**Firefighting drone for high-rise fires**

**Who and why**
- A rental firm hires aircraft to city fire brigades whose ladders stop short of upper floors.
- Crews change weekly, and units are knocked, soaked and put away dirty. Damaged parts must be replaceable one at a time.

**What it does**
- Battery multirotor carrying two extinguishing means: 3 kg of powder at 12 bar, and one launched round.
- Payload 15 kg. Take-off mass 45 kg at most, powder included.
- Hover for 12 minutes fully loaded.
- Land under control after losing any one motor.
- Structure holds 720 N of total lift in gusts.
- Powder leaves at least 3 m ahead of the blades.
- Camera sees from straight down to 45° up, and 120° to each side.

**Size and handling**
- Takes off from a 2.5 m square pad. Only the powder outlet may overhang.
- Stows in a van bay 1.1 m wide, 1.8 m long and 1.0 m high.
- Two people make it ready in 5 minutes without tools.
- Works in smoke, powder dust and hose spray.

**Must accept**
- The firm's powder valves, with M30 x 1.5 studs.
- A certified launcher tube, 67 mm across and 1,000 mm long, 4.4 kg loaded, set 9° nose-up.
- A telescopic sight with a 25.4 mm tube.

**Volume, cost and maker**
- 100 a year.
- Works cost up to €18,000, without launcher and round.
- The maker is a small metalworking shop. It has no composite lay-up or carbon cutting, and spends at most €4,000 on any one tool.

**Design reasoning**

**Lift inside a 2.5 m square**

At 45 kg the aircraft needs 441 N to hover. The pad and the motor-loss rule settle the layout. Four single rotors fit the pad, but one failure leaves a corner without lift. Eight separate rotors of 900 mm need a ring radius of 450 / sin 22.5° = 1,176 mm, so they span 3.25 m. I choose four arms with a coaxial pair on each. On a 1,500 mm diagonal, neighbouring discs stay 161 mm apart. The aircraft covers 1.96 m across and 2.02 m along with the powder outlet drawn in.

Each rotor carries 55 N. I estimate 2.2 N m per motor in hover against 2.9 rated. If one stops, its partner needs roughly twice that, below the 7.6 N m peak but above the rating, so it is good for a landing and no more. Each motor is a bought stator and magnet set round a 12 mm shaft in two sealed 6901 bearings, without gears.

The blades fold on 6 mm shoulder bolts. At about 3,800 rpm a 66 g blade, with its mass near 0.2 m, pulls 0.066 × 0.2 × 398² = 2.1 kN. Held only by its M5 thread, a bolt would see that pull 4.6 mm above the hub, nominally 1,500 MPa in bending. A 3 mm strap therefore holds the bolts' upper ends. Bolt and strap have about 0.03 mm of play, so the thread may bend before the strap bears. How they share the pull must be worked out, and the fit closed if need be, before a spin test. Hub and strap are 7075.

Four 22.8 V, 16 Ah packs, two in series and two in parallel, give 45.6 V and 32 Ah for 7.6 kg. 22 Ah packs would hover longer but weigh 2.8 kg more, which the mass limit rules out. The 16 Ah packs sit under the canopy, centred over the body.

**Arms that fold and stay open**

The van bay rules out fixed arms. Each arm folds 135° about a vertical 5 mm pin and lies along one of the body's four sides. The pin sits beside the tube, so the leads can run through the middle.

The 720 N gives 180 N per arm. At the fold that is 180 × 0.403 = 72.5 N m. A latch on one side would leave play, so a hollow steel sleeve, 34 mm outside and 26 mm inside, slides across the seam. Its nose enters the inner half by 18 mm. Peak bearing pressure is 6 × 72,500 / (34 × 18²) = 39.5 MPa, against a yield near 500 for the 7075 hinge. The nose tapers 1:10 on diameter, which takes up play and follows wear. It holds itself only if friction exceeds 0.05. Grease may bring it close to that, and a slip would fold the arm in flight. So a 10 N spring backs it, and an index plunger under the hinge drops a 4 mm pin into the sleeve. With no friction at all, the taper would push back with 2 × 0.05 × 39.5 × 34 × 18 / 4 = 604 N, or 48 MPa across the pin. The pin's 6 mm hole allows 0.3 mm of slip when new and 1.8 mm when the taper has worn by 1.5, out of 18 mm engaged. Vibration must still prove the lock.

The weakest place in the aluminium root tube, 40 by 34 mm, is the 6 mm hole underneath at radius 274. There 180 N × 476 mm over about 2,580 mm³ is 33 MPa, or near 100 at the hole's edge, against a yield of 276. Outboard I use bought carbon tube, delivered cut and drilled.

A spring conduit carries the leads over the fold. Beyond it they lie in three twists, which give the slack for folding. With the arm open, no lead hangs outside it to be snagged.

**A body this shop can make**

Carbon plates would save about 0.6 kg, but the shop can't cut them. Bottom plate and deck are 2 mm 7075, laser cut. They close a ring of four walls sawn from one extrusion and four milled corner blocks, which hold the arms. A moulded canopy would need a tool far over the limit, so it is vacuum formed in ASA, on a foam gasket squeezed from 4 to 2.7 mm. Small brackets are printed in nylon, without tools. The pods are milled, because 400 a year don't repay a casting die.

Two copper bars feed eight potted controllers, each behind its own 80 A fuse. A stop button in the rear wall switches off all four packs.

**Two extinguishers on one frame**

The tank hangs 80 mm left of centre and the launcher 100 mm right. About 9 kg × 80 mm then faces 5 kg × 100 mm plus the powder lance at 210 mm, so the rotors trim little. Tank and launcher clear each other by 7.5 mm.

A wound composite bottle would be lighter, but cost rules it out. I spin two steel halves, 278 mm across with a 2 mm wall, and weld them on a backing ring. At 12 bar the hoop stress is 1.2 × 138 / 2 = 83 MPa. At the burst disc's 22 bar it is 152, against a yield of 355. The tank holds about 16 litres. The 3 kg of powder fill some 3.5 of them, so I estimate that the gas only falls from 12 to about 9 bar by the end. That volume costs about 5 kg of shell. One clevis pin holds the tank, and a slot in its stem bottoms on a dowel when the pin holes line up.

A fixed boom that reaches 3 m past the blades won't go into the van. Four nested carbon tubes do, drawn out by hand and held by twist locks. The first piston has 314 mm², so pressure tries to extend the lance. I put a 5.5 mm orifice at the tail and keep the nozzle as wide as the inner tube. An estimated 6.5 bar then pushes with 204 N while powder flows, against an estimated 235 N of grip. A blocked tip at 12 bar gives 377 N and slides at least the first section out to its stop. That could hit someone, and the burst disc allows 22 bar, or 2.2 × 314 = 691 N. Hand-tightened locks can't be trusted with that, so a catch must hold every section, stowed or drawn out, proved by a pull test. It has to fit the 11.5 mm from one mouth to the next and spare the 1 mm tube walls, which is still to be worked out.

Two bent 5052 beams between the legs carry launcher, sight and camera, and cradle the tank's shoulder in rubber. The camera hangs ahead of the front beam for its view. With 200 g perhaps 5 mm off balance, pitch needs 0.01 N m of its motor's 0.02. Roll carries about 0.3 kg, so the same 5 mm asks 0.015 of 0.035. In level hover yaw turns about the vertical and only accelerates the camera, with 0.05. The skids leave 45 mm under the tank's charging port.

**Assembly and service**

Motors go into pods, and pods onto arms. The bottom plate takes the electronics first, then arms, wiring, walls and deck. Propellers are balanced on the bench and fitted last. A pod comes off with four clamp screws and a key screw, once its leads are freed. The mast folds before the canopy opens.

**Check**

- Take-off mass, 45 kg: missed. The limit leaves 42 kg without powder. I estimate 41.7 for the parts and 1.3 for the leads, so 46 loaded. Tank shell, locks, fuses and blades cause most of it. Lance catches and a second camera come on top. A tank wall 90 mm shorter would take off 1.2 kg and leave 0.2 kg for both, but the gas would then fall to some 7.7 bar. A discharge trial must say if that still carries the powder, and a weighing must confirm the sum.
- Payload, 15 kg: missed within 45 kg, since 1 kg must stay behind. Leaving off the loaded launcher (4.4 kg) brings a powder flight under the limit.
- Hover, 12 minutes: to be tested. An estimated 124 A at 46 kg gives 0.8 × 32 / 124 h = 12.4 minutes.
- Landing after a motor loss: to be tested.
- 720 N of lift: the root tube and the lock sleeve's seat hold by calculation; the whole load path is to be tested.
- Powder 3 m ahead: met, 3.37 m. The drawn-out tubes sag visibly.
- 12 bar: missed at the lance, whose sections only hand-tightened locks hold, else to be tested. The tank's straight wall sees 83 MPa, but its knuckles and welds need a pressure test. The hose is rated for 20 bar and must give way to one that bears the burst disc's 22.
- Camera: missed to the right, else to be tested. It turns 110° down, 60° up and 150° each side, but launcher and lance stand in its view to the right. Turning the aircraft would swing the drawn-out lance, so a second camera outboard of it must cover that side. Its place, lens and lead are still to be worked out.
- Pad: met, 2.02 m.
- Van bay: met, about 0.9 m wide with blades folded, 1.56 m long, 0.86 m high. Nothing latches a folded arm, so it must be strapped, and the strap isn't in the model yet.
- Five minutes without tools: to be tested.
- Smoke, dust and spray: to be tested. Controllers are potted, but the motors are open, so their bearings are ordered with seals on both sides.
- Valve, launcher and sight: met, with an M30 x 1.5 neck, 67 and 25.4 mm clamps, and 9° of rise. The round passes about 40 mm under the edge of the right front lower disc. Hover draws 124 A against 460 at full throttle, which puts the rotors near 398 × (124 / 460)^(1/3) = 257 rad/s. If a gust reversed the hover lift, I estimate that a blade would flap down by 27 × 0.3 / (0.066 × 0.2² × 257²) = 0.046 rad, or 19 mm at the tip, and the play at its eye adds 4. That leaves 17 mm, and posts 20 mm shorter would let the blade into the round's path. Firing still needs its own trial, with the rear kept clear.
- Single-part replacement: met for screwed parts such as pods, beams and payload units, and for blades. Balanced pairs would have to change together, so blades are bought matched to one master within 5 g mm, at more cost. A new one then leaves at most 10 g mm, or 0.00001 × 398² = 1.6 N at 3,800 rpm. Missed for bonded tubes and index plungers, which change with their fittings; the buyer must say if these may come with fittings.
- 100 a year at €18,000: not costed. Laser-cut plates, the steel tank, the formed canopy and printed brackets serve it, but bought parts and shop hours must still be summed. The €4,000 limit per tool isn't shown either: the extrusion die, the forms for canopy and tank, and the rubber moulds need quotes.

**Too heavy and not safe yet**

The model that follows lacks a shorter tank, the lance catches, a hose for 22 bar, the second camera and the straps for the folded arms. They hold up its release.

design.py (build123d, millimetres) builds the pieces and their assembly, and ends with product, the parts list, where each made piece names the folder of its shop programs. Its other words: bodies: what moves as one, the first standing still; joins: how the copies of a body hold; joints: a tree, each at 0 in the pose drawn; stops: copies that meet at the end of a range; springs: their two ends; cables: drawn only; order: each copy with the way it comes from, and how far; show: about six seconds of the product at work; yearly: how many are made in a year; spec: the ratings, loads, sizes and flows of such a product; drives: what moves each axis; tools: tool points with their payload; balances: it walks, flies, swims or balances; tolerances: datums, sizes and fits that matter, by piece. Part 1 of 5:

FILE: design.py
"""Coaxial eight-rotor firefighting drone with folding arms. The nose points to -y, the aircraft's left is +x."""
from functools import cache
from math import asin, atan, cos, degrees, hypot, pi, radians, sin, sqrt, tan

from build123d import *


X, Y, Z = Vector(1, 0, 0), Vector(0, 1, 0), Vector(0, 0, 1)
BOTH = (1, -1)
UP = (Align.CENTER, Align.CENTER, Align.MIN)
PITCH = {2: 0.4, 2.5: 0.45, 3: 0.5, 4: 0.7, 5: 0.8, 6: 1, 10: 1, 14: 1, 16: 1, 18: 1, 20: 1.5, 22: 1, 30: 1.5}  # ISO metric threads, fine from M10
CLEAR = {2: 2.4, 2.5: 2.9, 3: 3.4, 4: 4.5, 5: 5.5}  # clearance holes
PILOT = {2.2: 1.8, 2.9: 2.4}  # holes for thread-forming screws
GLUE, LEAD_IN = 0.25, 0.5  # play of a bonded tube in its socket, chamfer at the socket's mouth

# Body
WHEELBASE = 1500
ARM_Z = 589
ARM_ANGLES = (315, 225, 135, 45)  # front left, front right, rear right, rear left
BODY_HALF, BODY_SIDE, BODY_ROUND = 196, 137, 8  # octagon: half across flats, half of a long side, corner radius
BAND_H, PLATE_T = 50, 2
FLOOR_Z, DECK_Z = ARM_Z - BAND_H / 2, ARM_Z + BAND_H / 2
BELLY_Z, DECK_TOP = FLOOR_Z - PLATE_T, DECK_Z + PLATE_T
CORNER_R, CORNER_HALF = (BODY_HALF + BODY_SIDE) / sqrt(2), (BODY_HALF - BODY_SIDE) / sqrt(2)
WALL_HALF, WALL_WEB, WALL_FLANGE, WALL_FLANGE_T = 130, 4.2, 14, 4
WALL_GROOVES, GROOVE_PITCH, GROOVE_W, GROOVE_DEEP = 10, 4.6, 2, 1.2
WALL_SCREW_X, WALL_SCREW_IN = 80, 10.5
ROOT_LONG, ROOT_WIDE, ROOT_SEAT, ROOT_BOSS_D, ROOT_BOSS_H = 52, 46, 49.5, 48, 3  # block behind the boss
ROOT_EARS = [(x, s * y) for x, y in ((-13, 29), (-46, 26)) for s in BOTH]
SPACERS = [(s * x, y) for x, y in ((118, 55), (118, -55), (45, -45)) for s in BOTH]
GLANDS, GLAND_THREAD, GLAND_STUB, GLAND_H, GLAND_BORE = [(-55, -165), (-152, -60)], 20, 9, 25, 14  # M20 x 1.5 cable glands, which pass the leads' plugs
DRAIN = (0, -176, 3)
PANEL_X, PANEL_THREAD, PANEL_NUT = 110, 16, (19, 3)  # in the rear wall: the stop button on the left, the launcher's safety plug on the right
DECK_WINDOWS = [(156, 0, 36, 150), (-156, 0, 36, 150), (0, -120, 136, 66), (0, 26, 72, 148)]  # service openings: x, y, across, along
KEY_WAY = 10  # lets a key and its screw through the deck
GASKET_W, GASKET_T, GASKET_SHUT = 5, 4, 2.7  # foam, squeezed a third by the canopy
GASKET_CORNER_W = 6  # wider on the corner flats, where the canopy's rim stands further in

# Canopy: sections (z, half across, half along, corner cut) of its core, which is rounded outward
CANOPY_Z, CANOPY_T, CANOPY_ROUND = DECK_TOP + GASKET_SHUT, 2, 12
CANOPY_CORE = [(-28, 185, 185, 53), (62, 179, 179, 52), (106, 131, 133, 41), (112, 104, 96, 24), (114.5, 90, 60, 16)]
CANOPY_LEAN = atan((CANOPY_CORE[0][1] - CANOPY_CORE[1][1]) / (CANOPY_CORE[1][0] - CANOPY_CORE[0][0]))
CANOPY_RIM = CANOPY_CORE[0][1] + CANOPY_CORE[0][0] * tan(CANOPY_LEAN) + CANOPY_ROUND / cos(CANOPY_LEAN)
SCOOP_DEEP, SCOOP_SLOPE, SCOOP = 3, 12, [(72, 30), (92, 4), (98, -22), (58, -48)]  # in each side slope: along, up the slope
PANEL_Z, PANEL_HALF, PANEL_SLOPE = 122, 65, 2.5  # the sunk top panel
CANOPY_OPEN, LID_AXIS, LID_HALF, LID_SPLIT, LID_KNUCKLE, LID_PIN = 100, (0, 204, 617), 40, 24, 5, 4  # rear hinge
LID_SCREW_X, LID_LOW, LID_HIGH = 30, -21, 22
STAY_HOLE, STAY_AT, STAY_EYE, STAY_D = (-156, 86), (-40, 31), 5, 2  # the cord that holds the open canopy: in the deck, on the right skirt
LATCH_W, LATCH_H, LATCH_ARCH, LATCH_CORNER, LATCH_SCREWS = 32, 39, 3, 4, [(s * 20, z) for s in BOTH for z in (12, 29)]
ROCKER_W, LATCH_PIVOT, LATCH_PIN, LATCH_SWING = 20, (24, 14), 3, 12  # the pivot stands over the hook, so that a pull can't open it
LATCH_SLOT, LATCH_SPRING_Z, LATCH_SPRING = (14.2, 23.4), 27.5, dict(wire=0.5, outer=5, fitted=16, free=21, coils=9)

# Mast
MAST_AT, MAST_OUT, MAST_FOLD = (BODY_HALF, -40, 590), 18, 75
MAST_D, MAST_BORE, MAST_FROM, MAST_TO, PUCK_D = 6, 4, 12, 250, 51
MAST_BASE_T, MAST_FOOT_T, MAST_PLAY, MAST_STEM, MAST_SCREWS, MAST_WIRE = 11, 16, 0.2, 12, [(-11, -16), (11, -16)], (29, -3)
MAST_CHEEK_D, MAST_CHEEK_T, MAST_SLOT_R, MAST_SLOT_W, MAST_PIVOT = 44, 5, 16.5, 5, 6
PLUNGER_R, PLUNGER_D, PLUNGER_PIN, PLUNGER_STROKE = 14, 8, 4, 5  # an index pin locks the mast upright and folded
MAST_WIRE_HOLE = 6

# Arms; x runs outward from the fold's seam
ARM_D, ARM_WALL, ROOT_WALL, FOLD_R, FOLD_ANGLE = 40, 2, 3, 347, 135
HINGE_SQUARE, HINGE_SLEEVE, HINGE_BLANK = 46, 45, 75
INNER_END, INNER_CONE, INNER_SEAT = -64, -35, -31
OUTER_END, OUTER_CONE, OUTER_SEAT = 110, 57, 69
GLUE_PORT, INNER_PORT_X, OUTER_PORT_X = 2.2, -58, 102
DOWEL_D, DOWEL_LONG, DOWEL_HOLE, INNER_DOWEL_X, OUTER_DOWEL_X = 3, 6, 3.05, -43, 79  # bonded through both sides of each hinge half, they clock its tube
ROOT_DOWEL_X, POD_KEY_X, POD_KEY_SINK = -25, -64, 0.3  # a dowel in the root block and a key screw under the pod do the same
PIN_Y, PIN_D, KNUCKLE_R, KNUCKLE_HALF, HINGE_PLAY, WINDOW_LONG, EAR_ROOM = -24, 5, 5, 14, 0.2, 14, 14.4
LOCK_D, LOCK_BORE, LOCK_IN, LOCK_LONG, LOCK_TRAVEL, WIRE_WAY = 34, 26, 18, 62, 20, 26  # lock sleeve
LOCK_TAPER, LOCK_CONE, LOCK_RESERVE = 1 / 10, 20, 1.5  # its nose wedges into the inner hinge, locks itself, and follows wear by the reserve
LOCK_ROOM, LOCK_CUP_D, LOCK_CUP = 66, 31, 20  # the spring lies in a cup in the sleeve's tail
KNOB_X, KNOB_NECK, PORT_X = 10, 5.6, 41
KNOB_SINK, KNOB_SEAT = 0.5, 8  # the knob's seat in the sleeve, its screw's seat above the sleeve
CATCH_X, CATCH_BOSS, CATCH_HOLE, CATCH_PLAY = 16, 14, 6, 0.3  # an index plunger under the hinge locks the sleeve; its hole leaves room for the taper's wear
SLACK_R, SLACK_TURNS = 14, 3  # the leads lie twisted in the arm tube, and give 85 when it folds
CONDUIT_D, CONDUIT_FROM, CONDUIT_TO = 18, -55, 95  # a spring conduit, fast in the root tube, carries the leads over the fold and pushes them back into the arm
AERIAL_R, AERIAL_STUD, AERIAL_BASE, AERIAL_LONG = 274, 4, 16, 202
LOCK_SPRING = dict(wire=1.8, outer=30.4, fitted=LOCK_ROOM + LOCK_IN - LOCK_LONG + LOCK_CUP, free=58, coils=6)  # 10 N locked, 23 N drawn back

# Pods; x runs outward from the rotor axis
POD_D, POD_H, POD_PAD, POD_ROOM, POD_FLOOR, POD_FRONT = 101, 48, -51, 95, 3, 40
SOCKET_D, SOCKET_END, SOCKET_SEAT, SOCKET_WAY = 46, -105, -52, 34
LUG_Y, LUG_HALF, SLIT, SLIT_END, SLIT_SAW, SLIT_Y = 32, 7, 1.5, -76, 40, 37
CLAMP_SCREWS, CLAMP_SEAT, LUG_GAPS = [(x, s * 27.5) for x in (-99, -81) for s in BOTH], 5, [(-93.5, -86.5), (-75.5, POD_PAD)]
LENS_FLOOR, LENS_Z, LENS_HIGH, LENS_WIDE, LENS_NARROW, LENS_PROUD, LENS_WALL = 43.5, 13.5, 16, 45, 32, 1.2, 1.5
LENS_CORNER = 2.6
LAMP_BOARD, LAMP_HOLE = (24, 8, 1), 6.5
ESC, ESC_EARS = (66, 34, 14), [(20, 21), (-20, -21)]

# Motors
MOTOR_D, MOTOR_TOP, SPIGOT_D, SPIGOT_H, FLANGE_T = 88, 47, 86.2, 1.5, 3
CONE_TOP, RIM_TOP, DISH_D, DISH_Z, POST_FOOT, POST_D, POST_TOP = 10, 14, 82, 1.5, 38, 34, 38
MOTOR_SCREW_R, VENT_R, VENT_W, VENT_Z, VENT_STEP = 47.2, 46.2, 3, 2.5, 9
MOTOR_SCREWS = [(MOTOR_SCREW_R * cos(radians(a)), MOTOR_SCREW_R * sin(radians(a))) for a in range(45, 360, 90)]
VENT_ANGLES = [a for a in range(0, 360, VENT_STEP) if a % 90 != 45]
LEAD_R, LEAD_HOLE, LEAD_BORE, PHASE_R = 30, 12, 9.5, 2.5  # the three phase leads lie side by side in one bush
STATOR_D, STATOR_Z, STATOR_H, SLOTS, POLES, AIR_GAP = 81, 17, 20, 36, 42, 0.4
RING_BORE, RING_FROM, RING_TO, CAP_UNDER = 85.4, 14.6, 44, 41
SHAFT_D, SHAFT_NOSE, SHAFT_HEAD, SHAFT_TOP, PRESS = 12, 10, 15, 50, 0.03
BEARING_D, BEARING_RACE, BEARING_W, BEARING_FLOAT, SHOULDER_GAP = 24, 15.8, 6, 0.1, 0.4  # 6901-2RS, sealed on both sides, clearance C3
BEARING_Z = (0.5, POST_TOP - BEARING_W)

# Propellers; the hub's z rises from the bell
PROP_PHASE, BLADE_R, BLADE_FOLD = 1.3, 41, (-120, 112)  # a left-turning blade folds until its trailing or its leading edge meets the hub
HUB_SCREWS = [(a * 13, b * 12) for a in BOTH for b in BOTH]
HUB_FOOT, HUB_BOSS, HUB_WIDE, HUB_LONG, HUB_SLOT_X, HUB_SLOT = 4, 12.5, 14, 56, 17, (15, 6)
ROOT_D, ROOT_T, HUB_GAP, STRAP_T, PIVOT_D = 23, 8, 9, 3, 6
PIVOT_POSITION = 0.05  # the zone of the blade bolts' holes in hub and strap, so that any strap fits any hub
WASHER_D, WASHER_BORE, WASHER_T, WASHER_SINK = 21, 15, 1, 0.6  # bonded into both faces of the blade's eye
WAVE_D, WAVE_BORE, WAVE_T, WAVE_HIGH = 14, 8.2, 0.15, 0.6  # 1.08 high when free; it lies inside the washer on the hub's side, and its 25 N hold the blade where it is put
HUB_TOP = HUB_BOSS + HUB_GAP
BLADE_Z = HUB_TOP - WASHER_T + WASHER_SINK - ROOT_T / 2
BLADE_PITCH, BLADE_EDGE = 355, 0.9  # 14 inch
# Stations from the pivot: x, leading edge y and z, trailing edge y, share of the pitch, thickness
BLADE = [(5, 8, 0, -8, 0, 6), (22, 12, 0.3, -12, 0.05, 6), (45, 16, 2, -15, 0.35, 5.8), (68, 18, 4, -20, 0.7, 5.4), (86, 18, 4.5, -29, 0.9, 5),
         (106, 18.5, 4.5, -36, 1, 4.6), (132, 18.5, 4.5, -35, 1, 4.4), (170, 18.5, 4.5, -30, 1, 4.2), (220, 18, 4, -24, 1, 3.8), (270, 16, 3, -18.5, 1, 3.3),
         (320, 14, 2, -14, 1, 2.8), (360, 11.5, 1.5, -11, 1, 2.3), (388, 9.5, 1, -9, 1, 2), (402, 7.5, 1, -7, 1, 1.7), (409, 3, 0.5, -3, 1, 1.4)]

# Landing gear; s runs up the leg from the skid
SKID_X, SKID_Z, SKID_D, SKID_HALF, LEG_Y, LEG_SPLAY, LEG_D, GEAR_WALL = 347, 22, 20, 301, 110, 20, 30, 1.5
LEG_FROM, LEG_TO, SLEEVE_FROM, WEDGE_FROM, SLEEVE_D, WEDGE = 13, 552, 500, 553, 35, (56, 38)
LEG_TOP = (BELLY_Z - SKID_Z) / cos(radians(LEG_SPLAY))
LEG_TOP_X = SKID_X - LEG_TOP * sin(radians(LEG_SPLAY))
LEG_SCREWS = [(a * 20.5, b * 13) for a in BOTH for b in BOTH]
TEE_HIGH, TEE_LONG, TEE_D, TEE_SCREW_S = 62, 40, 26, 52
FOOT_LONG, FOOT_END, FOOT_END_D, BUMPER_LONG, BUMPER_Y, RIBS, RIB_GAP = 58, 5, 32, 38, 157, 14, 3
CLEAT_S, BAND_S, BAND = 278, 315, (2.5, 0.8)
PINCH_JAW = 5.5  # from a nylon clamp's slit to its screw's head

# Payload frame
BEAM_Z, BEAM_T, BEAM_Y, BEAM_W, BEAM_KNEE, BEAM_END, BEAM_BEND = 433, 4, 139, 24, 163, 35, 6
BEAM_SEAT = (SKID_X - BEAM_KNEE) * sin(radians(LEG_SPLAY)) + (BEAM_Z - SKID_Z) * cos(radians(LEG_SPLAY))
BEAM_REACH = (SKID_X - BEAM_KNEE) * cos(radians(LEG_SPLAY)) - (BEAM_Z - SKID_Z) * sin(radians(LEG_SPLAY))
COLLAR_D, COLLAR_H, COLLAR_HOLES, COLLAR_JAW, COLLAR_SLIT, COLLAR_SCREW_Y = 36, 14, (-6, -17), 7.5, 3, -22.5
LAUNCHER_X, LAUNCHER_MOUTH, LAUNCHER_UP, LAUNCHER_D, LAUNCHER_LONG, ROUND_D, ROUND_OUT = -100, (-475, 394.5), 9, 67, 1000, 60, 32
ROUND_LONG, SHEAR_RING = 995, (0.8, 3)  # a ring at the round's tail holds it in the tube until it is fired
SADDLE_T, SADDLE_RING, SADDLE_HALF, SADDLE_PIVOT, SADDLE_SCREW_X, SADDLE_GAP, CAP_LUG = 12, 79, 50, 20, 42, 0.5, 10
EYE_Y, EYE_D, NIGHT_D = 49, 30, 24
POST, POST_BELOW, POST_CAP = (8, 12), 7, (8, 16, 8)
STANDOFF_H, STANDOFF_X, SIGHT_PLATE, SIGHT_HOLE, SIGHT_HOLE_PITCH = 30, 30, (74, 310), 11, 16
SIGHT_Z, SIGHT_FRONT, SIGHT_D, SIGHT_RINGS, SIGHT_RING_T, SIGHT_SCREW_X = 524, -229, 25.4, (-120, 8), 12, 17.5
SIGHT_PLATE_Z = BEAM_Z + BEAM_T + STANDOFF_H

# Tank, valve and lance
TANK_X, TANK_Z, TANK_D, TANK_HALF, TANK_T, TANK_FLAT, TANK_CROWN, TANK_KNUCKLE, TANK_HOLE = 80, 321.5, 278, 157, 2, 22, 180, 50, 36
BACKING_W, BACKING_T, BACKING_ARC = 12, 1.5, 359  # the ring inside the girth seam is open, and springs out against both halves
NECK_D, NECK_H, NECK_IN, NECK_THREAD, NECK_TAPPED, NECK_BORE = 42, 20, 5, 30, 12.5, 26
NECK_SEAL, NECK_SEAL_Z, NECK_NUT = (22, 2.5), 52.5, (36, 6)  # the valve's stud seals on an O-ring at any turn, and a nut locks it
PORT_SEAL = (16, 10.7, 1.5)  # bonded seal M10
STEADY_R, STEADY_ANGLE, STEADY_HORN, TRIM_BACK, TRIM_GRIP, TRIM_LIP = 137, 30, 7, 3.5, 5, 1.5  # both beams cradle the tank's shoulder in rubber edge trim
STEM_D, STEM_TOP, TANK_PIN_Z, TANK_PIN_HOLE = 24, 555, 538, 10.2
TANK_KEY_Z, TANK_KEY_D, TANK_KEY_LONG, TANK_KEY_SLOT = 549, 5, 40, 5.3  # the stem's slot bottoms on this dowel with the pin holes in line
TANK_PIN_D, TANK_PIN_LONG, TANK_PIN_EYE, CLIP_WIRE = 10, 50, 45.5, 2.5  # clevis pin ISO 2341 B and its R-clip
HANGER_D, HANGER_FLANGE, HANGER_FLANGE_T, HANGER_H, HANGER_SCREWS = 42, 66, 10, 38, [(a * 19, b * 19) for a in BOTH for b in BOTH]
VALVE_Z, VALVE, VALVE_OFF, VALVE_BORE, VALVE_PLUG, VALVE_REACH = 112, (44, 36, 57), (-5, -4), 10, 22, 13
BYPASS_D, BYPASS_Y, GAUGE_AT, BURST_AT, PORT_DEEP = 4, -16.5, (-17, 15), (-16, -17), 8  # charging port, gauge and burst disc all lie on the tank's side of the plug
HOSE_D, HOSE_BORE, HOSE_BEND, BARB_D, BARB, CLIP_W = 18, 13, 80, 13.5, 18, 9
LANCE_X, LANCE_Z, LANCE_FRONT, LANCE_REAR = -210, 311, -996, 170
LANCE_D, LANCE_WALL, GUIDE_LONG, PISTON_LONG, PISTON_SLEEVE, LANCE_WAY = (22, 18, 14, 10), 1, 30, 12, 20, 7.5
NOZZLE_D, NOZZLE_LONG, NOZZLE_SEAT, TAIL_LONG, ORIFICE, SLIDE_PLAY, BOND = 22, 10, 8, 20, 5.5, 0.2, 0.1  # the orifice in the tail meters the powder
LANCE_STAGE, NUT_D, NUT_FROM, NUT_LONG, NUT_TAPPED, NUT_LOOSE = 11.5, 25, 1, 10, 6, 180  # a twist lock at each mouth; lengths run forward from it
# Each lance nut's thread and cone are lubricated with a dry PTFE wax film; the collet's bore and the tube stay bare
GUIDE_NOSE, COLLET_WALL, COLLET_CONE, COLLET_ANGLE, COLLET_SLIT, COLLET_GRIP = 5.5, 1.35, 2.5, 10, 1.5, 0.04
LANCE_LONG = [LANCE_REAR - LANCE_FRONT + k * (LANCE_STAGE - PISTON_LONG) + NOZZLE_SEAT * (k == 3) for k in range(4)]
LANCE_TRAVEL = [long - PISTON_LONG - PISTON_SLEEVE - GUIDE_LONG for long in LANCE_LONG[:3]]
LANCE_S = (SKID_X + LANCE_X) * sin(radians(LEG_SPLAY)) + (LANCE_Z - SKID_Z) * cos(radians(LEG_SPLAY))
LANCE_OFF = (SKID_X + LANCE_X) * cos(radians(LEG_SPLAY)) - (LANCE_Z - SKID_Z) * sin(radians(LEG_SPLAY))

# Lidar and gimbal
GIMBAL_X, GIMBAL_Y, CAMERA_AT, LIDAR = 80, -232, (7, -22, 312), (76, 72, 40)
BEAM_WIRE, BEAM_WIRE_HOLE = (GIMBAL_X, GIMBAL_Y + 57), 14  # passes the gimbal's plug
MOUNT_D, MOUNT_H, MOUNT_SCREWS = 54, 15.5, [(a * 15, b * 15) for a in BOTH for b in BOTH]
DAMPERS, DAMPER_H, DAMPER_NECK, DAMPER_T = [(a * 50, b * 45) for a in BOTH for b in BOTH], 17, 7, 2
YAW_TOP = BEAM_Z - MOUNT_H - DAMPER_H - 2 * DAMPER_T
YAW_MOTOR, ROLL_MOTOR, PITCH_MOTOR = (35, 7, 19, 9.5), (30, 7, 18, 8), (26, 6, 15, 7)  # across, stator's height, height, screw radius
YOKE_BACK, YOKE_T, YAW_ARM_T = 34, 6, 6
ROLL_Y = YOKE_BACK + YOKE_T + ROLL_MOTOR[2]
CAMERA, CAMERA_CUT, CAMERA_FRONT, CAMERA_WALL, BARREL_D, BARREL_LONG = (56, 75, 58), 9, -30, 2.5, 46, 13
COVER_SCREWS, CAMERA_RIBS, CAMERA_RIB_PITCH = (-24, 39), 5, 4

# Battery and electronics
PACK, PACK_X = (64, 207, 77), (-102, -34, 34, 102)
TRAY, TRAY_T, TRAY_LIP, TRAY_BEND, PAD_T, STRAP_Y, STRAP = (276, 215), 1.5, 28, 2, 4, 30, (25, 1)
CUSHION, CUSHION_Y = (50, 18, 4), 71  # foam round and between the packs gives 2 a side for their tolerance and swelling
PACK_Z = DECK_TOP + TRAY_T + PAD_T
PLUGS, PLUG, CONTACT_X, CONTACT_D, PLUG_SCREW_X, SOCKET_DEEP = [(-80, 165), (80, 165)], (34, 18), 8.5, 10, 23, 22
BAR, BAR_X, BAR_Y, BAR_STUDS, BAR_SCREW_Y, CARRIER = (18, 116, 6), 22, 85, (-40, -24, -8, 8, 24, 40), 53, (70, 124, 10)
LUG_T, ARM_LUG, BATTERY_LUG = 2, (21, 12, 8), (25, 12, 11)  # long, wide, high
FUSE_R, FUSE_BOX, FUSE_SCREW_X, AUX_AT, AUX_BOX, STANDBY_AT, STANDBY_BOX = 126, (48, 30, 26), 14, (-62, 22), (20, 26, 14), (-16, -66), (34, 22, 10)
BOARD_AT, BOARD, BOARD_HOLES, BOARD_POST = (0, -120), (130, 60, 1.6), [(a * 60, b * 25) for a in BOTH for b in BOTH], 12
BOARD_PLUGS = {"supply": (-40, 23), "controller": (7, 24), "radio": (43, 24), "sight": (36, -13), "night camera": (44, -23), "gimbal": (26, -23), "lidar": (8, -23),
               "valve": (-7, -23), "launcher": (-26, -23), "safety": (-50, -23.5)}
PILOT_AT, PILOT_BOX, FOAM_T, RADIO_AT, RADIO = (0, -15), (50, 56, 18), 3, (-145, 0), (40, 70, 16)


# ---------------------------------------------------------------- features
def add_round(at, way, d, long, mode=Mode.ADD):
    with Locations(Plane(at, z_dir=way)):
        Cylinder(d / 2, long, align=UP, mode=mode)


def hole(at, way, d, deep):
    add_round(at, way, d, deep, Mode.SUBTRACT)


def socket_bore(at, way, d, deep):
    """A bore with a lead-in."""
    hole(at, way, d, deep)
    with Locations(Plane(at, z_dir=way)):
        Cone(d / 2 + LEAD_IN, d / 2, LEAD_IN, align=UP, mode=Mode.SUBTRACT)


def tapped(at, way, m, deep):
    """A blind thread, with the tap drill three pitches deeper."""
    core, end = m - PITCH[m], deep + 3 * PITCH[m]
    hole(at, way, m, deep)
    hole(at, way, core, end)
    with Locations(Plane(Vector(at) + Vector(way) * end, z_dir=way)):
        Cone(core / 2, 0, core / 2 / tan(radians(59)), align=UP, mode=Mode.SUBTRACT)


def block(xs, ys, zs, mode=Mode.ADD):
    with Locations((sum(xs) / 2, sum(ys) / 2, sum(zs) / 2)):
        Box(abs(xs[1] - xs[0]), abs(ys[1] - ys[0]), abs(zs[1] - zs[0]), mode=mode)


def hexagon(flats, z, high, mode=Mode.ADD):
    with BuildSketch(Plane.XY.offset(z)) as section:
        RegularPolygon(flats / 2, 6, major_radius=False)
    extrude(section.sketch, amount=high, mode=mode)


def outline(points, plane=Plane.XY, radius=0):
    with BuildSketch(plane) as sketch:
        Polygon(*points, align=None)
        if radius:
            fillet(sketch.vertices(), radius)
    return sketch.sketch


def turn(profile, axis=Axis.Z, mode=Mode.ADD):
    """Revolves (radius, length) points about Z or X."""
    shape = outline(profile, Plane.XZ) if axis == Axis.Z else outline([(x, r) for r, x in profile])
    revolve(shape, axis, mode=mode)


def turned(profile):
    with BuildPart() as piece:
        turn(profile)
    return piece.part


def tube(d, bore, long):
    with BuildPart() as piece:
        Cylinder(d / 2, long, align=UP)
        Cylinder(bore / 2, long, align=UP, mode=Mode.SUBTRACT)
    return piece.part


def hollows(sketch):
    """The inside corners of a sketch's outline."""
    face = sketch.faces()[0]
    around = [Vector(0.2 * cos(radians(a)), 0.2 * sin(radians(a))) for a in range(5, 360, 15)]
    return [v for v in face.outer_wire().vertices() if sum(face.is_inside(Vector(v) + step) for step in around) > 12]


def octagon(x, y, cut):
    return [(x, y - cut), (x - cut, y), (cut - x, y), (-x, y - cut), (-x, cut - y), (cut - x, -y), (x - cut, -y), (x, cut - y)]


def swing(point, angle):
    a = radians(angle)
    return point[0] * cos(a) - point[1] * sin(a), point[0] * sin(a) + point[1] * cos(a)


def drilled(holes):
    for x, y, d in holes:
        with Locations((x, y)):
            Circle(d / 2, mode=Mode.SUBTRACT)


# ---------------------------------------------------------------- body
ROOT_SCREWS = [swing((CORNER_R + x, y), a) for a in ARM_ANGLES for x, y in ROOT_EARS]
WALL_SCREWS = [swing((s * WALL_SCREW_X, WALL_SCREW_IN - BODY_HALF), a) for a in (0, 90, 180, 270) for s in BOTH]
LEG_SIDES = [(1, -1), (-1, -1), (-1, 1), (1, 1)]
SOCKET_SCREWS = [(a * LEG_TOP_X + x, b * LEG_Y + y) for a, b in LEG_SIDES for x, y in LEG_SCREWS]
FRAME_HOLES = [*[(*p, CLEAR[4]) for p in ROOT_SCREWS + SPACERS], *[(*p, CLEAR[3]) for p in WALL_SCREWS]]
BOARD_POSTS = [(BOARD_AT[0] + x, BOARD_AT[1] + y) for x, y in BOARD_HOLES]
CARRIER_SCREWS = [(0, BAR_Y + s * 50) for s in BOTH]
BARS = [(-BAR_X, BAR_Y), (BAR_X, BAR_Y)]  # plus, minus
HANGER_HOLES = [(TANK_X + x, y) for x, y in HANGER_SCREWS]
PLUG_SCREWS = [(x + s * PLUG_SCREW_X, y) for x, y in PLUGS for s in BOTH]
FUSE_SCREWS = [swing((FUSE_R + s * FUSE_SCREW_X, 0), a) for a in ARM_ANGLES for s in BOTH]
BODY_OUTLINE = octagon(BODY_HALF, BODY_HALF, BODY_HALF - BODY_SIDE)


@cache
def make_bottom_plate():
    with BuildPart() as plate:
        with BuildSketch():
            add(outline(BODY_OUTLINE, radius=BODY_ROUND))
            drilled(FRAME_HOLES)
            drilled([(*p, CLEAR[4]) for p in SOCKET_SCREWS + HANGER_HOLES])
            drilled([(*p, CLEAR[3]) for p in BOARD_POSTS + CARRIER_SCREWS + FUSE_SCREWS] + [(*p, GLAND_THREAD + 0.3) for p in GLANDS] + [DRAIN])
        extrude(amount=PLATE_T)
    return plate.part


@cache
def make_deck():
    with BuildPart() as plate:
        with BuildSketch():
            add(outline(BODY_OUTLINE, radius=BODY_ROUND))
            drilled(FRAME_HOLES + [(*p, CLEAR[3]) for p in PLUG_SCREWS])
            drilled([(*p, KEY_WAY) for p in SOCKET_SCREWS + HANGER_HOLES + [(x, y + stud) for x, y in BARS for stud in BAR_STUDS[-2:]]] + [(*STAY_HOLE, STAY_D + 1)])
            for x, y, across, along in DECK_WINDOWS:
                with Locations((x, y)):
                    RectangleRounded(across, along, 6, mode=Mode.SUBTRACT)
            with Locations(*PLUGS):
                RectangleRounded(PLUG[0] + 0.6, PLUG[1] + 0.6, 2, mode=Mode.SUBTRACT)
            with Locations((0, sum(LATCH_SLOT) / 2 - CANOPY_RIM)):
                RectangleRounded(ROCKER_W + 4, LATCH_SLOT[1] - LATCH_SLOT[0], 1, mode=Mode.SUBTRACT)
        extrude(amount=PLATE_T)
    return plate.part


def wall_section():
    """(inward, up) from the middle of the ribbed face."""
    half, inner = BAND_H / 2, BAND_H / 2 - WALL_FLANGE_T
    points = [(0, -half), (WALL_FLANGE, -half), (WALL_FLANGE, -inner), (WALL_WEB, -inner), (WALL_WEB, inner), (WALL_FLANGE, inner), (WALL_FLANGE, half), (0, half)]
    for k in range(WALL_GROOVES):
        z = ((WALL_GROOVES - 1) / 2 - k) * GROOVE_PITCH
        points += [(0, z + GROOVE_W / 2), (GROOVE_DEEP, z + GROOVE_W / 2 - 0.3), (GROOVE_DEEP, z - GROOVE_W / 2 + 0.3), (0, z - GROOVE_W / 2)]
    return points


def wall(holes=()):
    with BuildPart() as piece:
        extrude(outline(wall_section(), Plane.YZ), amount=WALL_HALF, both=True)
        for s in BOTH:
            hole((s * WALL_SCREW_X, WALL_SCREW_IN, -BAND_H / 2), Z, 3, BAND_H)
        for x, z, d in holes:
            hole((x, 0, z), Y, d, WALL_WEB)
    return piece.part


@cache
def make_band_wall():
    return wall()


MAST_WALL_HOLES = [(MAST_AT[1] + y, MAST_AT[2] - ARM_Z + z, d) for y, z, d in [*[(*at, 3) for at in MAST_SCREWS], (*MAST_WIRE, MAST_WIRE_HOLE)]]
HINGE_WALL_HOLES = [(s * LID_SCREW_X, LID_AXIS[2] + LID_LOW - ARM_Z, 3) for s in BOTH] + [(s * PANEL_X, 0, PANEL_THREAD + 0.25) for s in BOTH]


@cache
def make_mast_wall():
    return wall(MAST_WALL_HOLES)


@cache
def make_hinge_wall():
    return wall(HINGE_WALL_HOLES)


@cache
def make_root_block():
    wing, ear = (BODY_SIDE - WALL_HALF - 0.1) / sqrt(2), ROOT_EARS[2][1] + 6
    side = [(0, CORNER_HALF), (-wing, CORNER_HALF + wing), (-19, CORNER_HALF + 2 * wing - 19), (-19, ROOT_WIDE / 2), (-40, ROOT_WIDE / 2), (-40, ear), (-ROOT_LONG, ear)]
    with BuildPart() as root:
        with BuildSketch() as plan:
            Polygon(*side, *[(x, -y) for x, y in side[::-1]], align=None)
            fillet(plan.vertices().group_by(Axis.X)[-1], BODY_ROUND)
            fillet(hollows(plan.sketch_local), 6.2)
        extrude(amount=BAND_H / 2, both=True)
        add_round((0, 0, 0), X, ROOT_BOSS_D, ROOT_BOSS_H)
        socket_bore((ROOT_BOSS_H, 0, 0), -X, ARM_D + GLUE, ROOT_BOSS_H + ROOT_SEAT)
        hole((0, 0, 0), -X, SOCKET_WAY, ROOT_LONG + 1)
        hole((ROOT_DOWEL_X, 0, 0), Z, DOWEL_HOLE, BAND_H / 2)
        for x, y in ROOT_EARS:
            for s in BOTH:
                tapped((x, y, s * BAND_H / 2), -s * Z, 4, 10)
    return root.part


@cache
def make_gasket():
    inner = BODY_HALF - GASKET_W
    with BuildPart() as gasket:
        with BuildSketch():
            add(outline(BODY_OUTLINE, radius=BODY_ROUND))
            add(outline(octagon(inner, inner, 2 * inner - (CORNER_R - GASKET_CORNER_W) * sqrt(2)), radius=4), mode=Mode.SUBTRACT)
        extrude(amount=GASKET_T)
    return gasket.part


@cache
def canopy_body(inset):
    """The canopy as a solid, inset from its outside."""
    (z0, x0, *_), (z1, x1, *_) = CANOPY_CORE[1:3]
    with BuildPart() as body:
        loft([outline(octagon(x, y, cut), Plane.XY.offset(z)).face() for z, x, y, cut in CANOPY_CORE], ruled=True)
        offset(amount=CANOPY_ROUND - inset, kind=Kind.ARC)
        for s in BOTH:
            normal = Vector(s * (z1 - z0), 0, x0 - x1).normalized()
            floor = Plane(Vector(s * (x0 + x1) / 2, 0, (z0 + z1) / 2) + normal * (CANOPY_ROUND - inset - SCOOP_DEEP), x_dir=s * Y, z_dir=normal)
            edge = SCOOP + [(-x, y) for x, y in SCOOP[::-1]]
            wider = [(x * (1 + SCOOP_SLOPE / 90), y * (1 + SCOOP_SLOPE / 36)) for x, y in edge]
            loft([outline(edge, floor, 12).face(), outline(wider, floor.offset(2 * SCOOP_DEEP), 20).face()], ruled=True, mode=Mode.SUBTRACT)
        side = [(PANEL_HALF - inset / 5, PANEL_Z - inset), (PANEL_HALF - inset / 5 + 10 * PANEL_SLOPE, PANEL_Z - inset + 10)]
        extrude(outline(side + [(-x, z) for x, z in side[::-1]], Plane.XZ), amount=BODY_HALF, both=True, mode=Mode.SUBTRACT)
    return body.part


def skirt(x, z, side=-1, inset=0):
    """A point on the canopy's front (or rear) skirt."""
    return Vector(x, side * (CANOPY_RIM - z * tan(CANOPY_LEAN) - inset), z)


LID_HOLE_Z = LID_AXIS[2] + LID_HIGH - CANOPY_Z


def latch_outline(plane, inset=0):
    half, side = LATCH_W / 2 - inset, LATCH_H - LATCH_ARCH - inset
    with BuildSketch(plane) as notch:
        with BuildLine():
            Polyline((-half, side), (-half, 0), (half, 0), (half, side))
            ThreePointArc((half, side), (0, side + LATCH_ARCH), (-half, side))
        make_face()
        fillet(notch.vertices().group_by(Axis.Y)[-1], LATCH_CORNER - inset)
    return notch.sketch


@cache
def make_canopy():
    with BuildPart() as canopy:
        add(canopy_body(0))
        add(canopy_body(CANOPY_T), mode=Mode.SUBTRACT)
        split(bisect_by=Plane.XY, keep=Keep.TOP)
        extrude(latch_outline(Plane.XZ.offset(BODY_HALF - 20)), amount=20, mode=Mode.SUBTRACT)
        for x, z in LATCH_SCREWS:
            hole(skirt(x, z, -1, -2), Y, 2.5, 8)
        for s in BOTH:
            hole(skirt(s * LID_SCREW_X, LID_HOLE_Z, 1, -2), -Y, CLEAR[3], 8)
    return canopy.part


def leaning(y, z):
    return y + z * tan(CANOPY_LEAN), z


@cache
def make_latch_frame():
    """y runs inward and z up from the canopy's rim."""
    half, gap, top = LATCH_W / 2 - 0.3, ROCKER_W / 2 + 0.4, LATCH_H - 0.3
    with BuildPart() as frame:
        extrude(outline([leaning(-1.5, 0.3), (5, 0.3), (5, 5), (28.5, 5), (28.5, top), leaning(-1.5, top)], Plane.YZ), amount=half, both=True)
        extrude(latch_outline(Plane.XZ, 0.3), amount=30, both=True, mode=Mode.INTERSECT)
        extrude(outline([leaning(CANOPY_T, 6), (11, 6), (11, 33), leaning(CANOPY_T, 33)], Plane.YZ), amount=24, both=True)
        block((-gap, gap), (5, 22), (0, LATCH_H), Mode.SUBTRACT)
        block((-gap, gap), (5, 29), (0, 23), Mode.SUBTRACT)
        block((-gap, gap), (-3, 6), (21, 35.4), Mode.SUBTRACT)
        hole((-30, *LATCH_PIVOT), X, LATCH_PIN + BOND, 60)
        add_round((0, 22, LATCH_SPRING_Z), -Y, 3.2, 1.5)  # spring peg
        for x, z in LATCH_SCREWS:
            hole((x, 0, z), Y, PILOT[2.2], 12)
    return frame.part


@cache
def make_latch_rocker():
    swung = radians(LATCH_SWING)
    nose = (LATCH_PIVOT[0] + (5 - LATCH_PIVOT[0] + 7 * sin(swung)) / cos(swung), LATCH_PIVOT[1] - 7)  # meets the frame when pressed
    under = DECK_Z - CANOPY_Z - 0.1
    button = [(5, 16), (5, 22), (-2.5, 22), (-2.5, 28.5), (-0.5, 30), (3, 31), (10, 32), (10, 23)]
    hook = [(23, 5), (23, under), (25.5, under), (25.5, under - 1.2), (22, -11), (20, -11), (19, 3)]
    side = [nose, (7.5, 12), *button, (26, 18.5), (28.5, 16), (28.5, 11), *hook, (15, 7)]
    with BuildPart() as rocker:
        extrude(outline(side, Plane.YZ), amount=ROCKER_W / 2, both=True)
        hole((-30, *LATCH_PIVOT), X, LATCH_PIN + 0.3, 60)
        hole((0, 22 - LATCH_SPRING["fitted"], LATCH_SPRING_Z), Y, LATCH_SPRING["outer"] + 0.8, 6)
    return rocker.part


@cache
def make_fixed_leaf():
    wall_y = BODY_HALF - LID_AXIS[1]
    with BuildPart() as leaf:
        block((-LID_HALF, LID_HALF), (wall_y, -2), (LID_LOW - 7, -7))
        for s in BOTH:
            block((s * LID_SPLIT, s * LID_HALF), (wall_y, 2), (-12, -2))
            add_round((s * LID_SPLIT, 0, 0), s * X, 2 * LID_KNUCKLE, LID_HALF - LID_SPLIT)
            hole((s * LID_SCREW_X, 0, LID_LOW), -Y, CLEAR[3], 8)
        hole((-LID_HALF, 0, 0), X, LID_PIN + BOND, 2 * LID_HALF)
    return leaf.part


@cache
def make_canopy_leaf():
    face = lambda z: (skirt(0, z + LID_AXIS[2] - CANOPY_Z, 1).Y - LID_AXIS[1], z)
    tail = degrees(atan(2 / 7)) + 90 - CANOPY_OPEN  # the tail lands on the fixed leaf's edge
    with BuildPart() as leaf:
        extrude(outline([face(14), (0, 14), (-1, LID_HIGH + 7), face(LID_HIGH + 7)], Plane.YZ), amount=LID_HALF, both=True)
        extrude(outline([face(4), (0, 0), swing((9, 0), -tail), (8.5, 2.5), (0, 8), (0, 14), face(14)], Plane.YZ), amount=LID_SPLIT - 0.3, both=True)
        add_round((0.3 - LID_SPLIT, 0, 0), X, 2 * LID_KNUCKLE, 2 * LID_SPLIT - 0.6)
        hole((-LID_HALF, 0, 0), X, LID_PIN + 0.3, 2 * LID_HALF)
        for s in BOTH:
            hole((s * LID_SCREW_X, 2, LID_HIGH), -Y, PILOT[2.9], 16)
    return leaf.part


@cache
def make_stay_anchor():
    with BuildPart() as anchor:
        with BuildSketch():
            RectangleRounded(30, 24, 4)
        extrude(amount=2)
        extrude(outline([(-9, 2), (9, 2), (3, 2 * STAY_EYE), (-3, 2 * STAY_EYE)], Plane.YZ), amount=4, both=True)
        hole((-4, 0, STAY_EYE), X, STAY_D + 1.5, 8)
    return anchor.part


@cache
def make_mast_bracket():
    stop = [(MAST_STEM / 2, 13), (MAST_STEM / 2 + 5, 13), (MAST_STEM / 2 + 5, 20), (MAST_STEM / 2, 20)]
    with BuildPart() as bracket:
        with BuildSketch(Plane.YZ):
            RectangleRounded(36, 44, 6)
            Polygon((-14, -8), (-23, -3), (-21, 5), (-14, 8), align=None)
        extrude(amount=MAST_BASE_T)
        for lug in (stop, [swing((-y, z), MAST_FOLD) for y, z in stop]):
            extrude(outline(lug, Plane.YZ), amount=MAST_BASE_T + 10, dir=X)
        hole((0, 0, 0), X, 6, MAST_BASE_T)  # takes the pivot's insert
        for angle in (0, MAST_FOLD):
            hole((MAST_BASE_T, *swing((0, -PLUNGER_R), angle)), -X, PLUNGER_PIN + 0.2, PLUNGER_STROKE + 1)
        for y, z in MAST_SCREWS:
            hole((0, y, z), X, CLEAR[3], MAST_BASE_T)
            hole((4, y, z), X, 6.4, MAST_BASE_T)
    return bracket.part


@cache
def make_mast_foot():
    """x runs outward from the mast's axis."""
    inner, outer = MAST_BASE_T - MAST_OUT, MAST_BASE_T + MAST_FOOT_T - MAST_PLAY - MAST_OUT
    with BuildPart() as foot:
        with BuildSketch(Plane.YZ.offset(inner)):
            Circle(12)
            Rectangle(MAST_STEM, 28, align=(Align.CENTER, Align.MIN))
            SlotCenterPoint((0, -PLUNGER_R / 2), (0, -PLUNGER_R), PLUNGER_D + 4)
        extrude(amount=outer - inner)
        chamfer(foot.edges().group_by(Axis.Z)[-1], 1.5)
        with BuildSketch(Plane.YZ.offset(outer)):
            Circle(MAST_CHEEK_D / 2)
            for s in BOTH:
                SlotArc(Edge.make_three_point_arc(*[swing((s * MAST_SLOT_R, 0), a) for a in (-40, 0, 40)]), MAST_SLOT_W, mode=Mode.SUBTRACT)
        extrude(amount=-MAST_CHEEK_T)
        hole((inner, 0, 0), X, MAST_PIVOT + 0.2, MAST_FOOT_T)
        hole((outer, 0, -PLUNGER_R), -X, PLUNGER_D + BOND, MAST_FOOT_T)
        hole((0, 0, MAST_FROM), Z, MAST_D + GLUE, 20)
        with BuildSketch(Plane.YZ):  # way of the receiver's lead
            Polygon((-2, MAST_FROM), (-1, 7), (4, 4), (13, 3), (13, 8), (2, MAST_FROM), align=None)
        extrude(amount=1.8, both=True, mode=Mode.SUBTRACT)
    return foot.part


PLUNGER_LONG, PLUNGER_COLLAR = MAST_FOOT_T - 2 * MAST_PLAY, 2  # z runs outward from its flange


@cache
def make_mast_plunger():
    r, bore, room = PLUNGER_D / 2, PLUNGER_PIN / 2 + 0.02, PLUNGER_PIN / 2 + 1.1
    return turned([(bore, 2), (r + 1.5, 2), (r + 1.5, 0), (r, 0), (r, -PLUNGER_LONG), (bore, -PLUNGER_LONG),
                   (bore, -PLUNGER_STROKE - PLUNGER_COLLAR), (room, -PLUNGER_STROKE - PLUNGER_COLLAR), (room, 0), (bore, 0)])


@cache
def make_mast_plunger_pin():
    r, tip = PLUNGER_PIN / 2, -PLUNGER_LONG - PLUNGER_STROKE + 0.3
    return turned([(0, tip), (r - 0.5, tip), (r, tip + 0.5), (r, -PLUNGER_STROKE - PLUNGER_COLLAR), (r + 1, -PLUNGER_STROKE - PLUNGER_COLLAR), (r + 1, -PLUNGER_STROKE), (r, -PLUNGER_STROKE),
                   (r, 2.2), (4.5, 2.2), (4.5, 7), (7, 9), (7, 11.5), (6, 12.5), (0, 12.5)])


@cache
def make_mast_tube():
    return tube(MAST_D, MAST_BORE, MAST_TO - MAST_FROM)


@cache
def make_satellite_receiver():
    r, seat = PUCK_D / 2, MAST_D / 2 + BOND / 2
    return turned([(seat, -12), (6, -12), (7, -2), (12, 2), (r - 2, 3), (r, 5), (r, 13), (r - 0.6, 13.5), (r, 14), (r, 17), (r - 2, 19), (r - 6, 19.5), (r - 7.5, 21), (0, 21), (0, 0), (seat, 0)])


# ---------------------------------------------------------------- battery and electronics
@cache
def make_battery_tray():
    x, y = TRAY[0] / 2, TRAY[1] / 2
    with BuildPart() as tray:
        for plane, half, reach in ((Plane.XZ, x, y - 8), (Plane.YZ, y, x - 8)):
            with BuildSketch(plane) as channel:
                for grow, mode in ((TRAY_T, Mode.ADD), (0, Mode.SUBTRACT)):
                    with Locations((0, TRAY_T + TRAY_LIP)):
                        RectangleRounded(2 * (half + grow), 2 * (TRAY_LIP + grow), TRAY_BEND + grow, mode=mode)
                with Locations((0, TRAY_LIP)):
                    Rectangle(4 * half, 2 * TRAY_LIP, align=(Align.CENTER, Align.MIN), mode=Mode.SUBTRACT)
            extrude(amount=reach, both=True)
        for s in BOTH:
            block((-2 * x, 2 * x), (s * STRAP_Y - STRAP[0] / 2 - 1, s * STRAP_Y + STRAP[0] / 2 + 1), (15, 19), Mode.SUBTRACT)
        for at in SPACERS:
            hole((*at, 0), Z, CLEAR[4], TRAY_T)
    return tray.part


@cache
def make_battery_pad():
    with BuildPart() as pad:
        with BuildSketch():
            RectangleRounded(TRAY[0] - 6, TRAY[1] - 20, 5)
            drilled([(*at, 9) for at in SPACERS])
        extrude(amount=PAD_T)
    return pad.part


@cache
def make_tray_cushion():
    with BuildPart() as cushion:
        with BuildSketch():
            RectangleRounded(*CUSHION[:2], 3)
        extrude(amount=CUSHION[2])
    return cushion.part


@cache
def make_battery_pack():
    with BuildPart() as pack:
        Box(*PACK, align=UP)
        fillet(pack.edges().filter_by(Axis.Y), 4)
    return pack.part


@cache
def make_battery_strap():
    """Webbing over the packs, looped through the tray's slots."""
    t, lip, out, top = STRAP[1], TRAY[0] / 2, PACK_X[-1] + PACK[0] / 2, PACK_Z - DECK_TOP + PACK[2]
    far = lip + TRAY_T
    side = [(out, top), (out, 18), (far + t, 18), (far + t, TRAY_LIP + 10), (out + t, TRAY_LIP + 16), (out + t, top + t)]
    eye = [(out + t, 19), (far, 19), (far, TRAY_LIP + 9), (out + t, TRAY_LIP + 14)]
    with BuildPart() as strap:
        with BuildSketch(Plane.XZ):
            Polygon(*side, *[(-x, z) for x, z in side[::-1]], align=None)
            for s in BOTH:
                Polygon(*[(s * x, z) for x, z in eye], align=None, mode=Mode.SUBTRACT)
        extrude(amount=STRAP[0] / 2, both=True)
    return strap.part


@cache
def make_battery_socket():
    with BuildPart() as socket:
        with BuildSketch():
            RectangleRounded(2 * PLUG_SCREW_X + 8, PLUG[1] + 4, 4)
        extrude(amount=8)
        with BuildSketch():
            RectangleRounded(*PLUG, 2)
        extrude(amount=-SOCKET_DEEP)
        for s in BOTH:
            hole((s * PLUG_SCREW_X, 0, 0), Z, 3, 8)
            hole((s * CONTACT_X, 0, 8), -Z, CONTACT_D, 16)
    return socket.part


@cache
def make_battery_plug():
    with BuildPart() as plug:
        with BuildSketch():
            RectangleRounded(PLUG[0] + 2, PLUG[1] + 2, 3)
        extrude(amount=24)
        for s in BOTH:
            add_round((s * CONTACT_X, 0, 0), -Z, CONTACT_D, 15)
    return plug.part


@cache
def make_bus_bar():
    with BuildPart() as bar:
        with BuildSketch():
            Rectangle(*BAR[:2])
            drilled([(0, y, 5) for y in BAR_STUDS] + [(0, s * BAR_SCREW_Y, CLEAR[3]) for s in BOTH])
        extrude(amount=BAR[2])
    return bar.part


@cache
def make_bus_carrier():
    with BuildPart() as carrier:
        with BuildSketch():
            RectangleRounded(*CARRIER[:2], 4)
            RectangleRounded(14, 80, 4, mode=Mode.SUBTRACT)
        extrude(amount=CARRIER[2])
        for x, y in CARRIER_SCREWS:
            hole((x, y - BAR_Y, 0), Z, PILOT[2.9], CARRIER[2])
        for x, _ in BARS:
            block((x - 4, x + 4), (-46, 46), (2, CARRIER[2]), Mode.SUBTRACT)
            for s in BOTH:
                hole((x, s * BAR_SCREW_Y, 2), Z, PILOT[2.9], CARRIER[2])
    return carrier.part


@cache
def cable_lug(long, wide, high):
    with BuildPart() as lug:
        with BuildSketch():
            Circle(wide / 2)
            Rectangle(12, wide - 2, align=(Align.MIN, Align.CENTER))
            Circle(2.65, mode=Mode.SUBTRACT)
        extrude(amount=LUG_T)
        block((10, long), (-wide / 2, wide / 2), (0, high))
    return lug.part


@cache
def make_payload_board():
    with BuildPart() as board:
        with BuildSketch():
            RectangleRounded(*BOARD[:2], 3)
            drilled([(*at, 3.2) for at in BOARD_HOLES])
        extrude(amount=BOARD[2])
    return board.part


def cased(size):
    with BuildPart() as case:
        Box(*size, align=UP)
        fillet(case.edges().filter_by(Axis.Z), 4)
        chamfer(case.edges().group_by(Axis.Z)[-1], 1)
    return case.part


@cache
def make_flight_controller():
    return cased(PILOT_BOX)


@cache
def make_radio():
    return cased(RADIO)


@cache
def make_fuse_holder():
    with BuildPart() as holder:
        add(cased(FUSE_BOX))
        for s in BOTH:
            hole((s * FUSE_SCREW_X, 0, 0), Z, 3, 6)
    return holder.part


@cache
def make_auxiliary_fuse_holder():
    return cased(AUX_BOX)

@cache
def make_standby_converter():
    return cased(STANDBY_BOX)


@cache
def make_foam_mount():
    with BuildPart() as pad:
        with BuildSketch():
            RectangleRounded(RADIO[0], PILOT_BOX[1], 4)
        extrude(amount=FOAM_T)
    return pad.part


@cache
def bush(d, panel, bore):
    r = d / 2
    return turned([(bore / 2, 2), (r + 1.5, 2), (r + 2, 1.5), (r + 2, 0), (r, 0), (r, -panel), (r + 0.6, -panel), (r - 0.5, -panel - 2.5), (bore / 2, -panel - 2.5)])


@cache
def make_cable_gland():
    r = GLAND_THREAD / 2
    with BuildPart() as gland:
        turn([(0, -GLAND_STUB), (r - 0.7, -GLAND_STUB), (r, 0.7 - GLAND_STUB), (r, 0), (12, 0), (12, 1), (r, 1), (r, 8), (11.5, 8), (11.5, 18), (10.5, 22.5), (8, GLAND_H), (0, GLAND_H)])
        hexagon(24, 1, 5)
        hexagon(24, 7.5, 9)
        hole((0, 0, -GLAND_STUB), Z, GLAND_BORE, GLAND_H + GLAND_STUB)
    return gland.part


@cache
def thin_nut(m, flats, high):
    with BuildPart() as nut:
        hexagon(flats, 0, high)
        hole((0, 0, 0), Z, m, high)
    return nut.part


@cache
def make_stop_button():
    r = PANEL_THREAD / 2
    return turned([(0, -30), (r - 0.5, -30), (r - 0.5, -12), (r, -12), (r, 0), (10, 0), (10, 5), (6, 5), (6, 11), (12, 12), (12, 17), (9, 19.5), (0, 20.5)])


@cache
def make_safety_socket():
    r = PANEL_THREAD / 2
    return turned([(0, -18), (r - 1, -18), (r - 1, -11), (r, -11), (r, 0), (10, 0), (10, 3), (4.5, 3), (4.5, -7), (0, -7)])


@cache
def make_safety_plug():
    return turned([(0, -6.5), (4.5, -6.5), (4.5, 3), (7, 3), (7, 8), (5, 11), (5, 20), (7, 23), (7, 26), (0, 26)])


# ---------------------------------------------------------------- arms
ROOT_TUBE_FROM, ARM_TUBE_FROM = CORNER_R - ROOT_SEAT, FOLD_R + OUTER_SEAT
ROOT_TUBE_LONG, ARM_TUBE_LONG = FOLD_R + INNER_SEAT - ROOT_TUBE_FROM, WHEELBASE / 2 + SOCKET_SEAT - ARM_TUBE_FROM
CONE_LONG, TUBE_SEAT, BLANK_PAST = (HINGE_BLANK - HINGE_SLEEVE) / 2, (ARM_D + GLUE) / 2, KNUCKLE_R + 0.5
SLEEVE_R = LOCK_D / 2 - 0.04
CATCH_FACE = LOCK_D / 2 + 0.5 + PLUNGER_LONG  # the plunger's body ends just short of the sleeve
NOSE_END_R = SLEEVE_R - LOCK_CONE * LOCK_TAPER / 2


def taper(x):
    """(radius, x) on the lock's cone, in the locked arm."""
    return NOSE_END_R + (x + LOCK_IN) * LOCK_TAPER / 2, x


TAPER_END = -LOCK_IN - LOCK_RESERVE - 0.5
INNER_BLANK = [(TUBE_SEAT + 0.5, INNER_END), (HINGE_SLEEVE / 2 - 0.5, INNER_END), (HINGE_SLEEVE / 2, INNER_END + 0.5), (HINGE_SLEEVE / 2, INNER_CONE), (HINGE_BLANK / 2, INNER_CONE + CONE_LONG),
               (HINGE_BLANK / 2, BLANK_PAST), (LOCK_D / 2 + 0.6, BLANK_PAST), (LOCK_D / 2 + 0.6, 0), taper(-0.8), taper(TAPER_END), (WIRE_WAY / 2, TAPER_END - 3),
               (WIRE_WAY / 2, INNER_SEAT), (TUBE_SEAT, INNER_SEAT), (TUBE_SEAT, INNER_END + 0.5)]
OUTER_BLANK = [(TUBE_SEAT + 0.5, OUTER_END), (HINGE_SLEEVE / 2 - 0.5, OUTER_END), (HINGE_SLEEVE / 2, OUTER_END - 0.5), (HINGE_SLEEVE / 2, OUTER_CONE), (HINGE_BLANK / 2, OUTER_CONE - CONE_LONG),
               (HINGE_BLANK / 2, -BLANK_PAST), (LOCK_D / 2 + 0.6, -BLANK_PAST), (LOCK_D / 2 + 0.6, 0), (LOCK_D / 2, 0.6), (LOCK_D / 2, LOCK_ROOM), (WIRE_WAY / 2, LOCK_ROOM),
               (WIRE_WAY / 2, OUTER_SEAT), (TUBE_SEAT, OUTER_SEAT), (TUBE_SEAT, OUTER_END - 0.5)]
# Places along the tubes, whose x points down and y to the side
ROOT_TUBE_TOP, ROOT_TUBE_SIDES, ROOT_TUBE_UNDER = (r - ROOT_TUBE_FROM for r in (CORNER_R + ROOT_DOWEL_X, FOLD_R + INNER_DOWEL_X, AERIAL_R))
ARM_TUBE_SIDES, ARM_TUBE_UNDER = OUTER_DOWEL_X - OUTER_SEAT, ARM_TUBE_LONG + POD_KEY_X - SOCKET_SEAT


@cache
def make_root_tube():
    with BuildPart() as piece:
        add(tube(ARM_D, ARM_D - 2 * ROOT_WALL, ROOT_TUBE_LONG))
        hole((0, 0, ROOT_TUBE_TOP), -X, DOWEL_HOLE, ARM_D)
        hole((0, -ARM_D, ROOT_TUBE_SIDES), Y, DOWEL_HOLE, 2 * ARM_D)
        hole((0, 0, ROOT_TUBE_UNDER), X, 6, ARM_D)  # takes the antenna; a drain on the front arms
    return piece.part
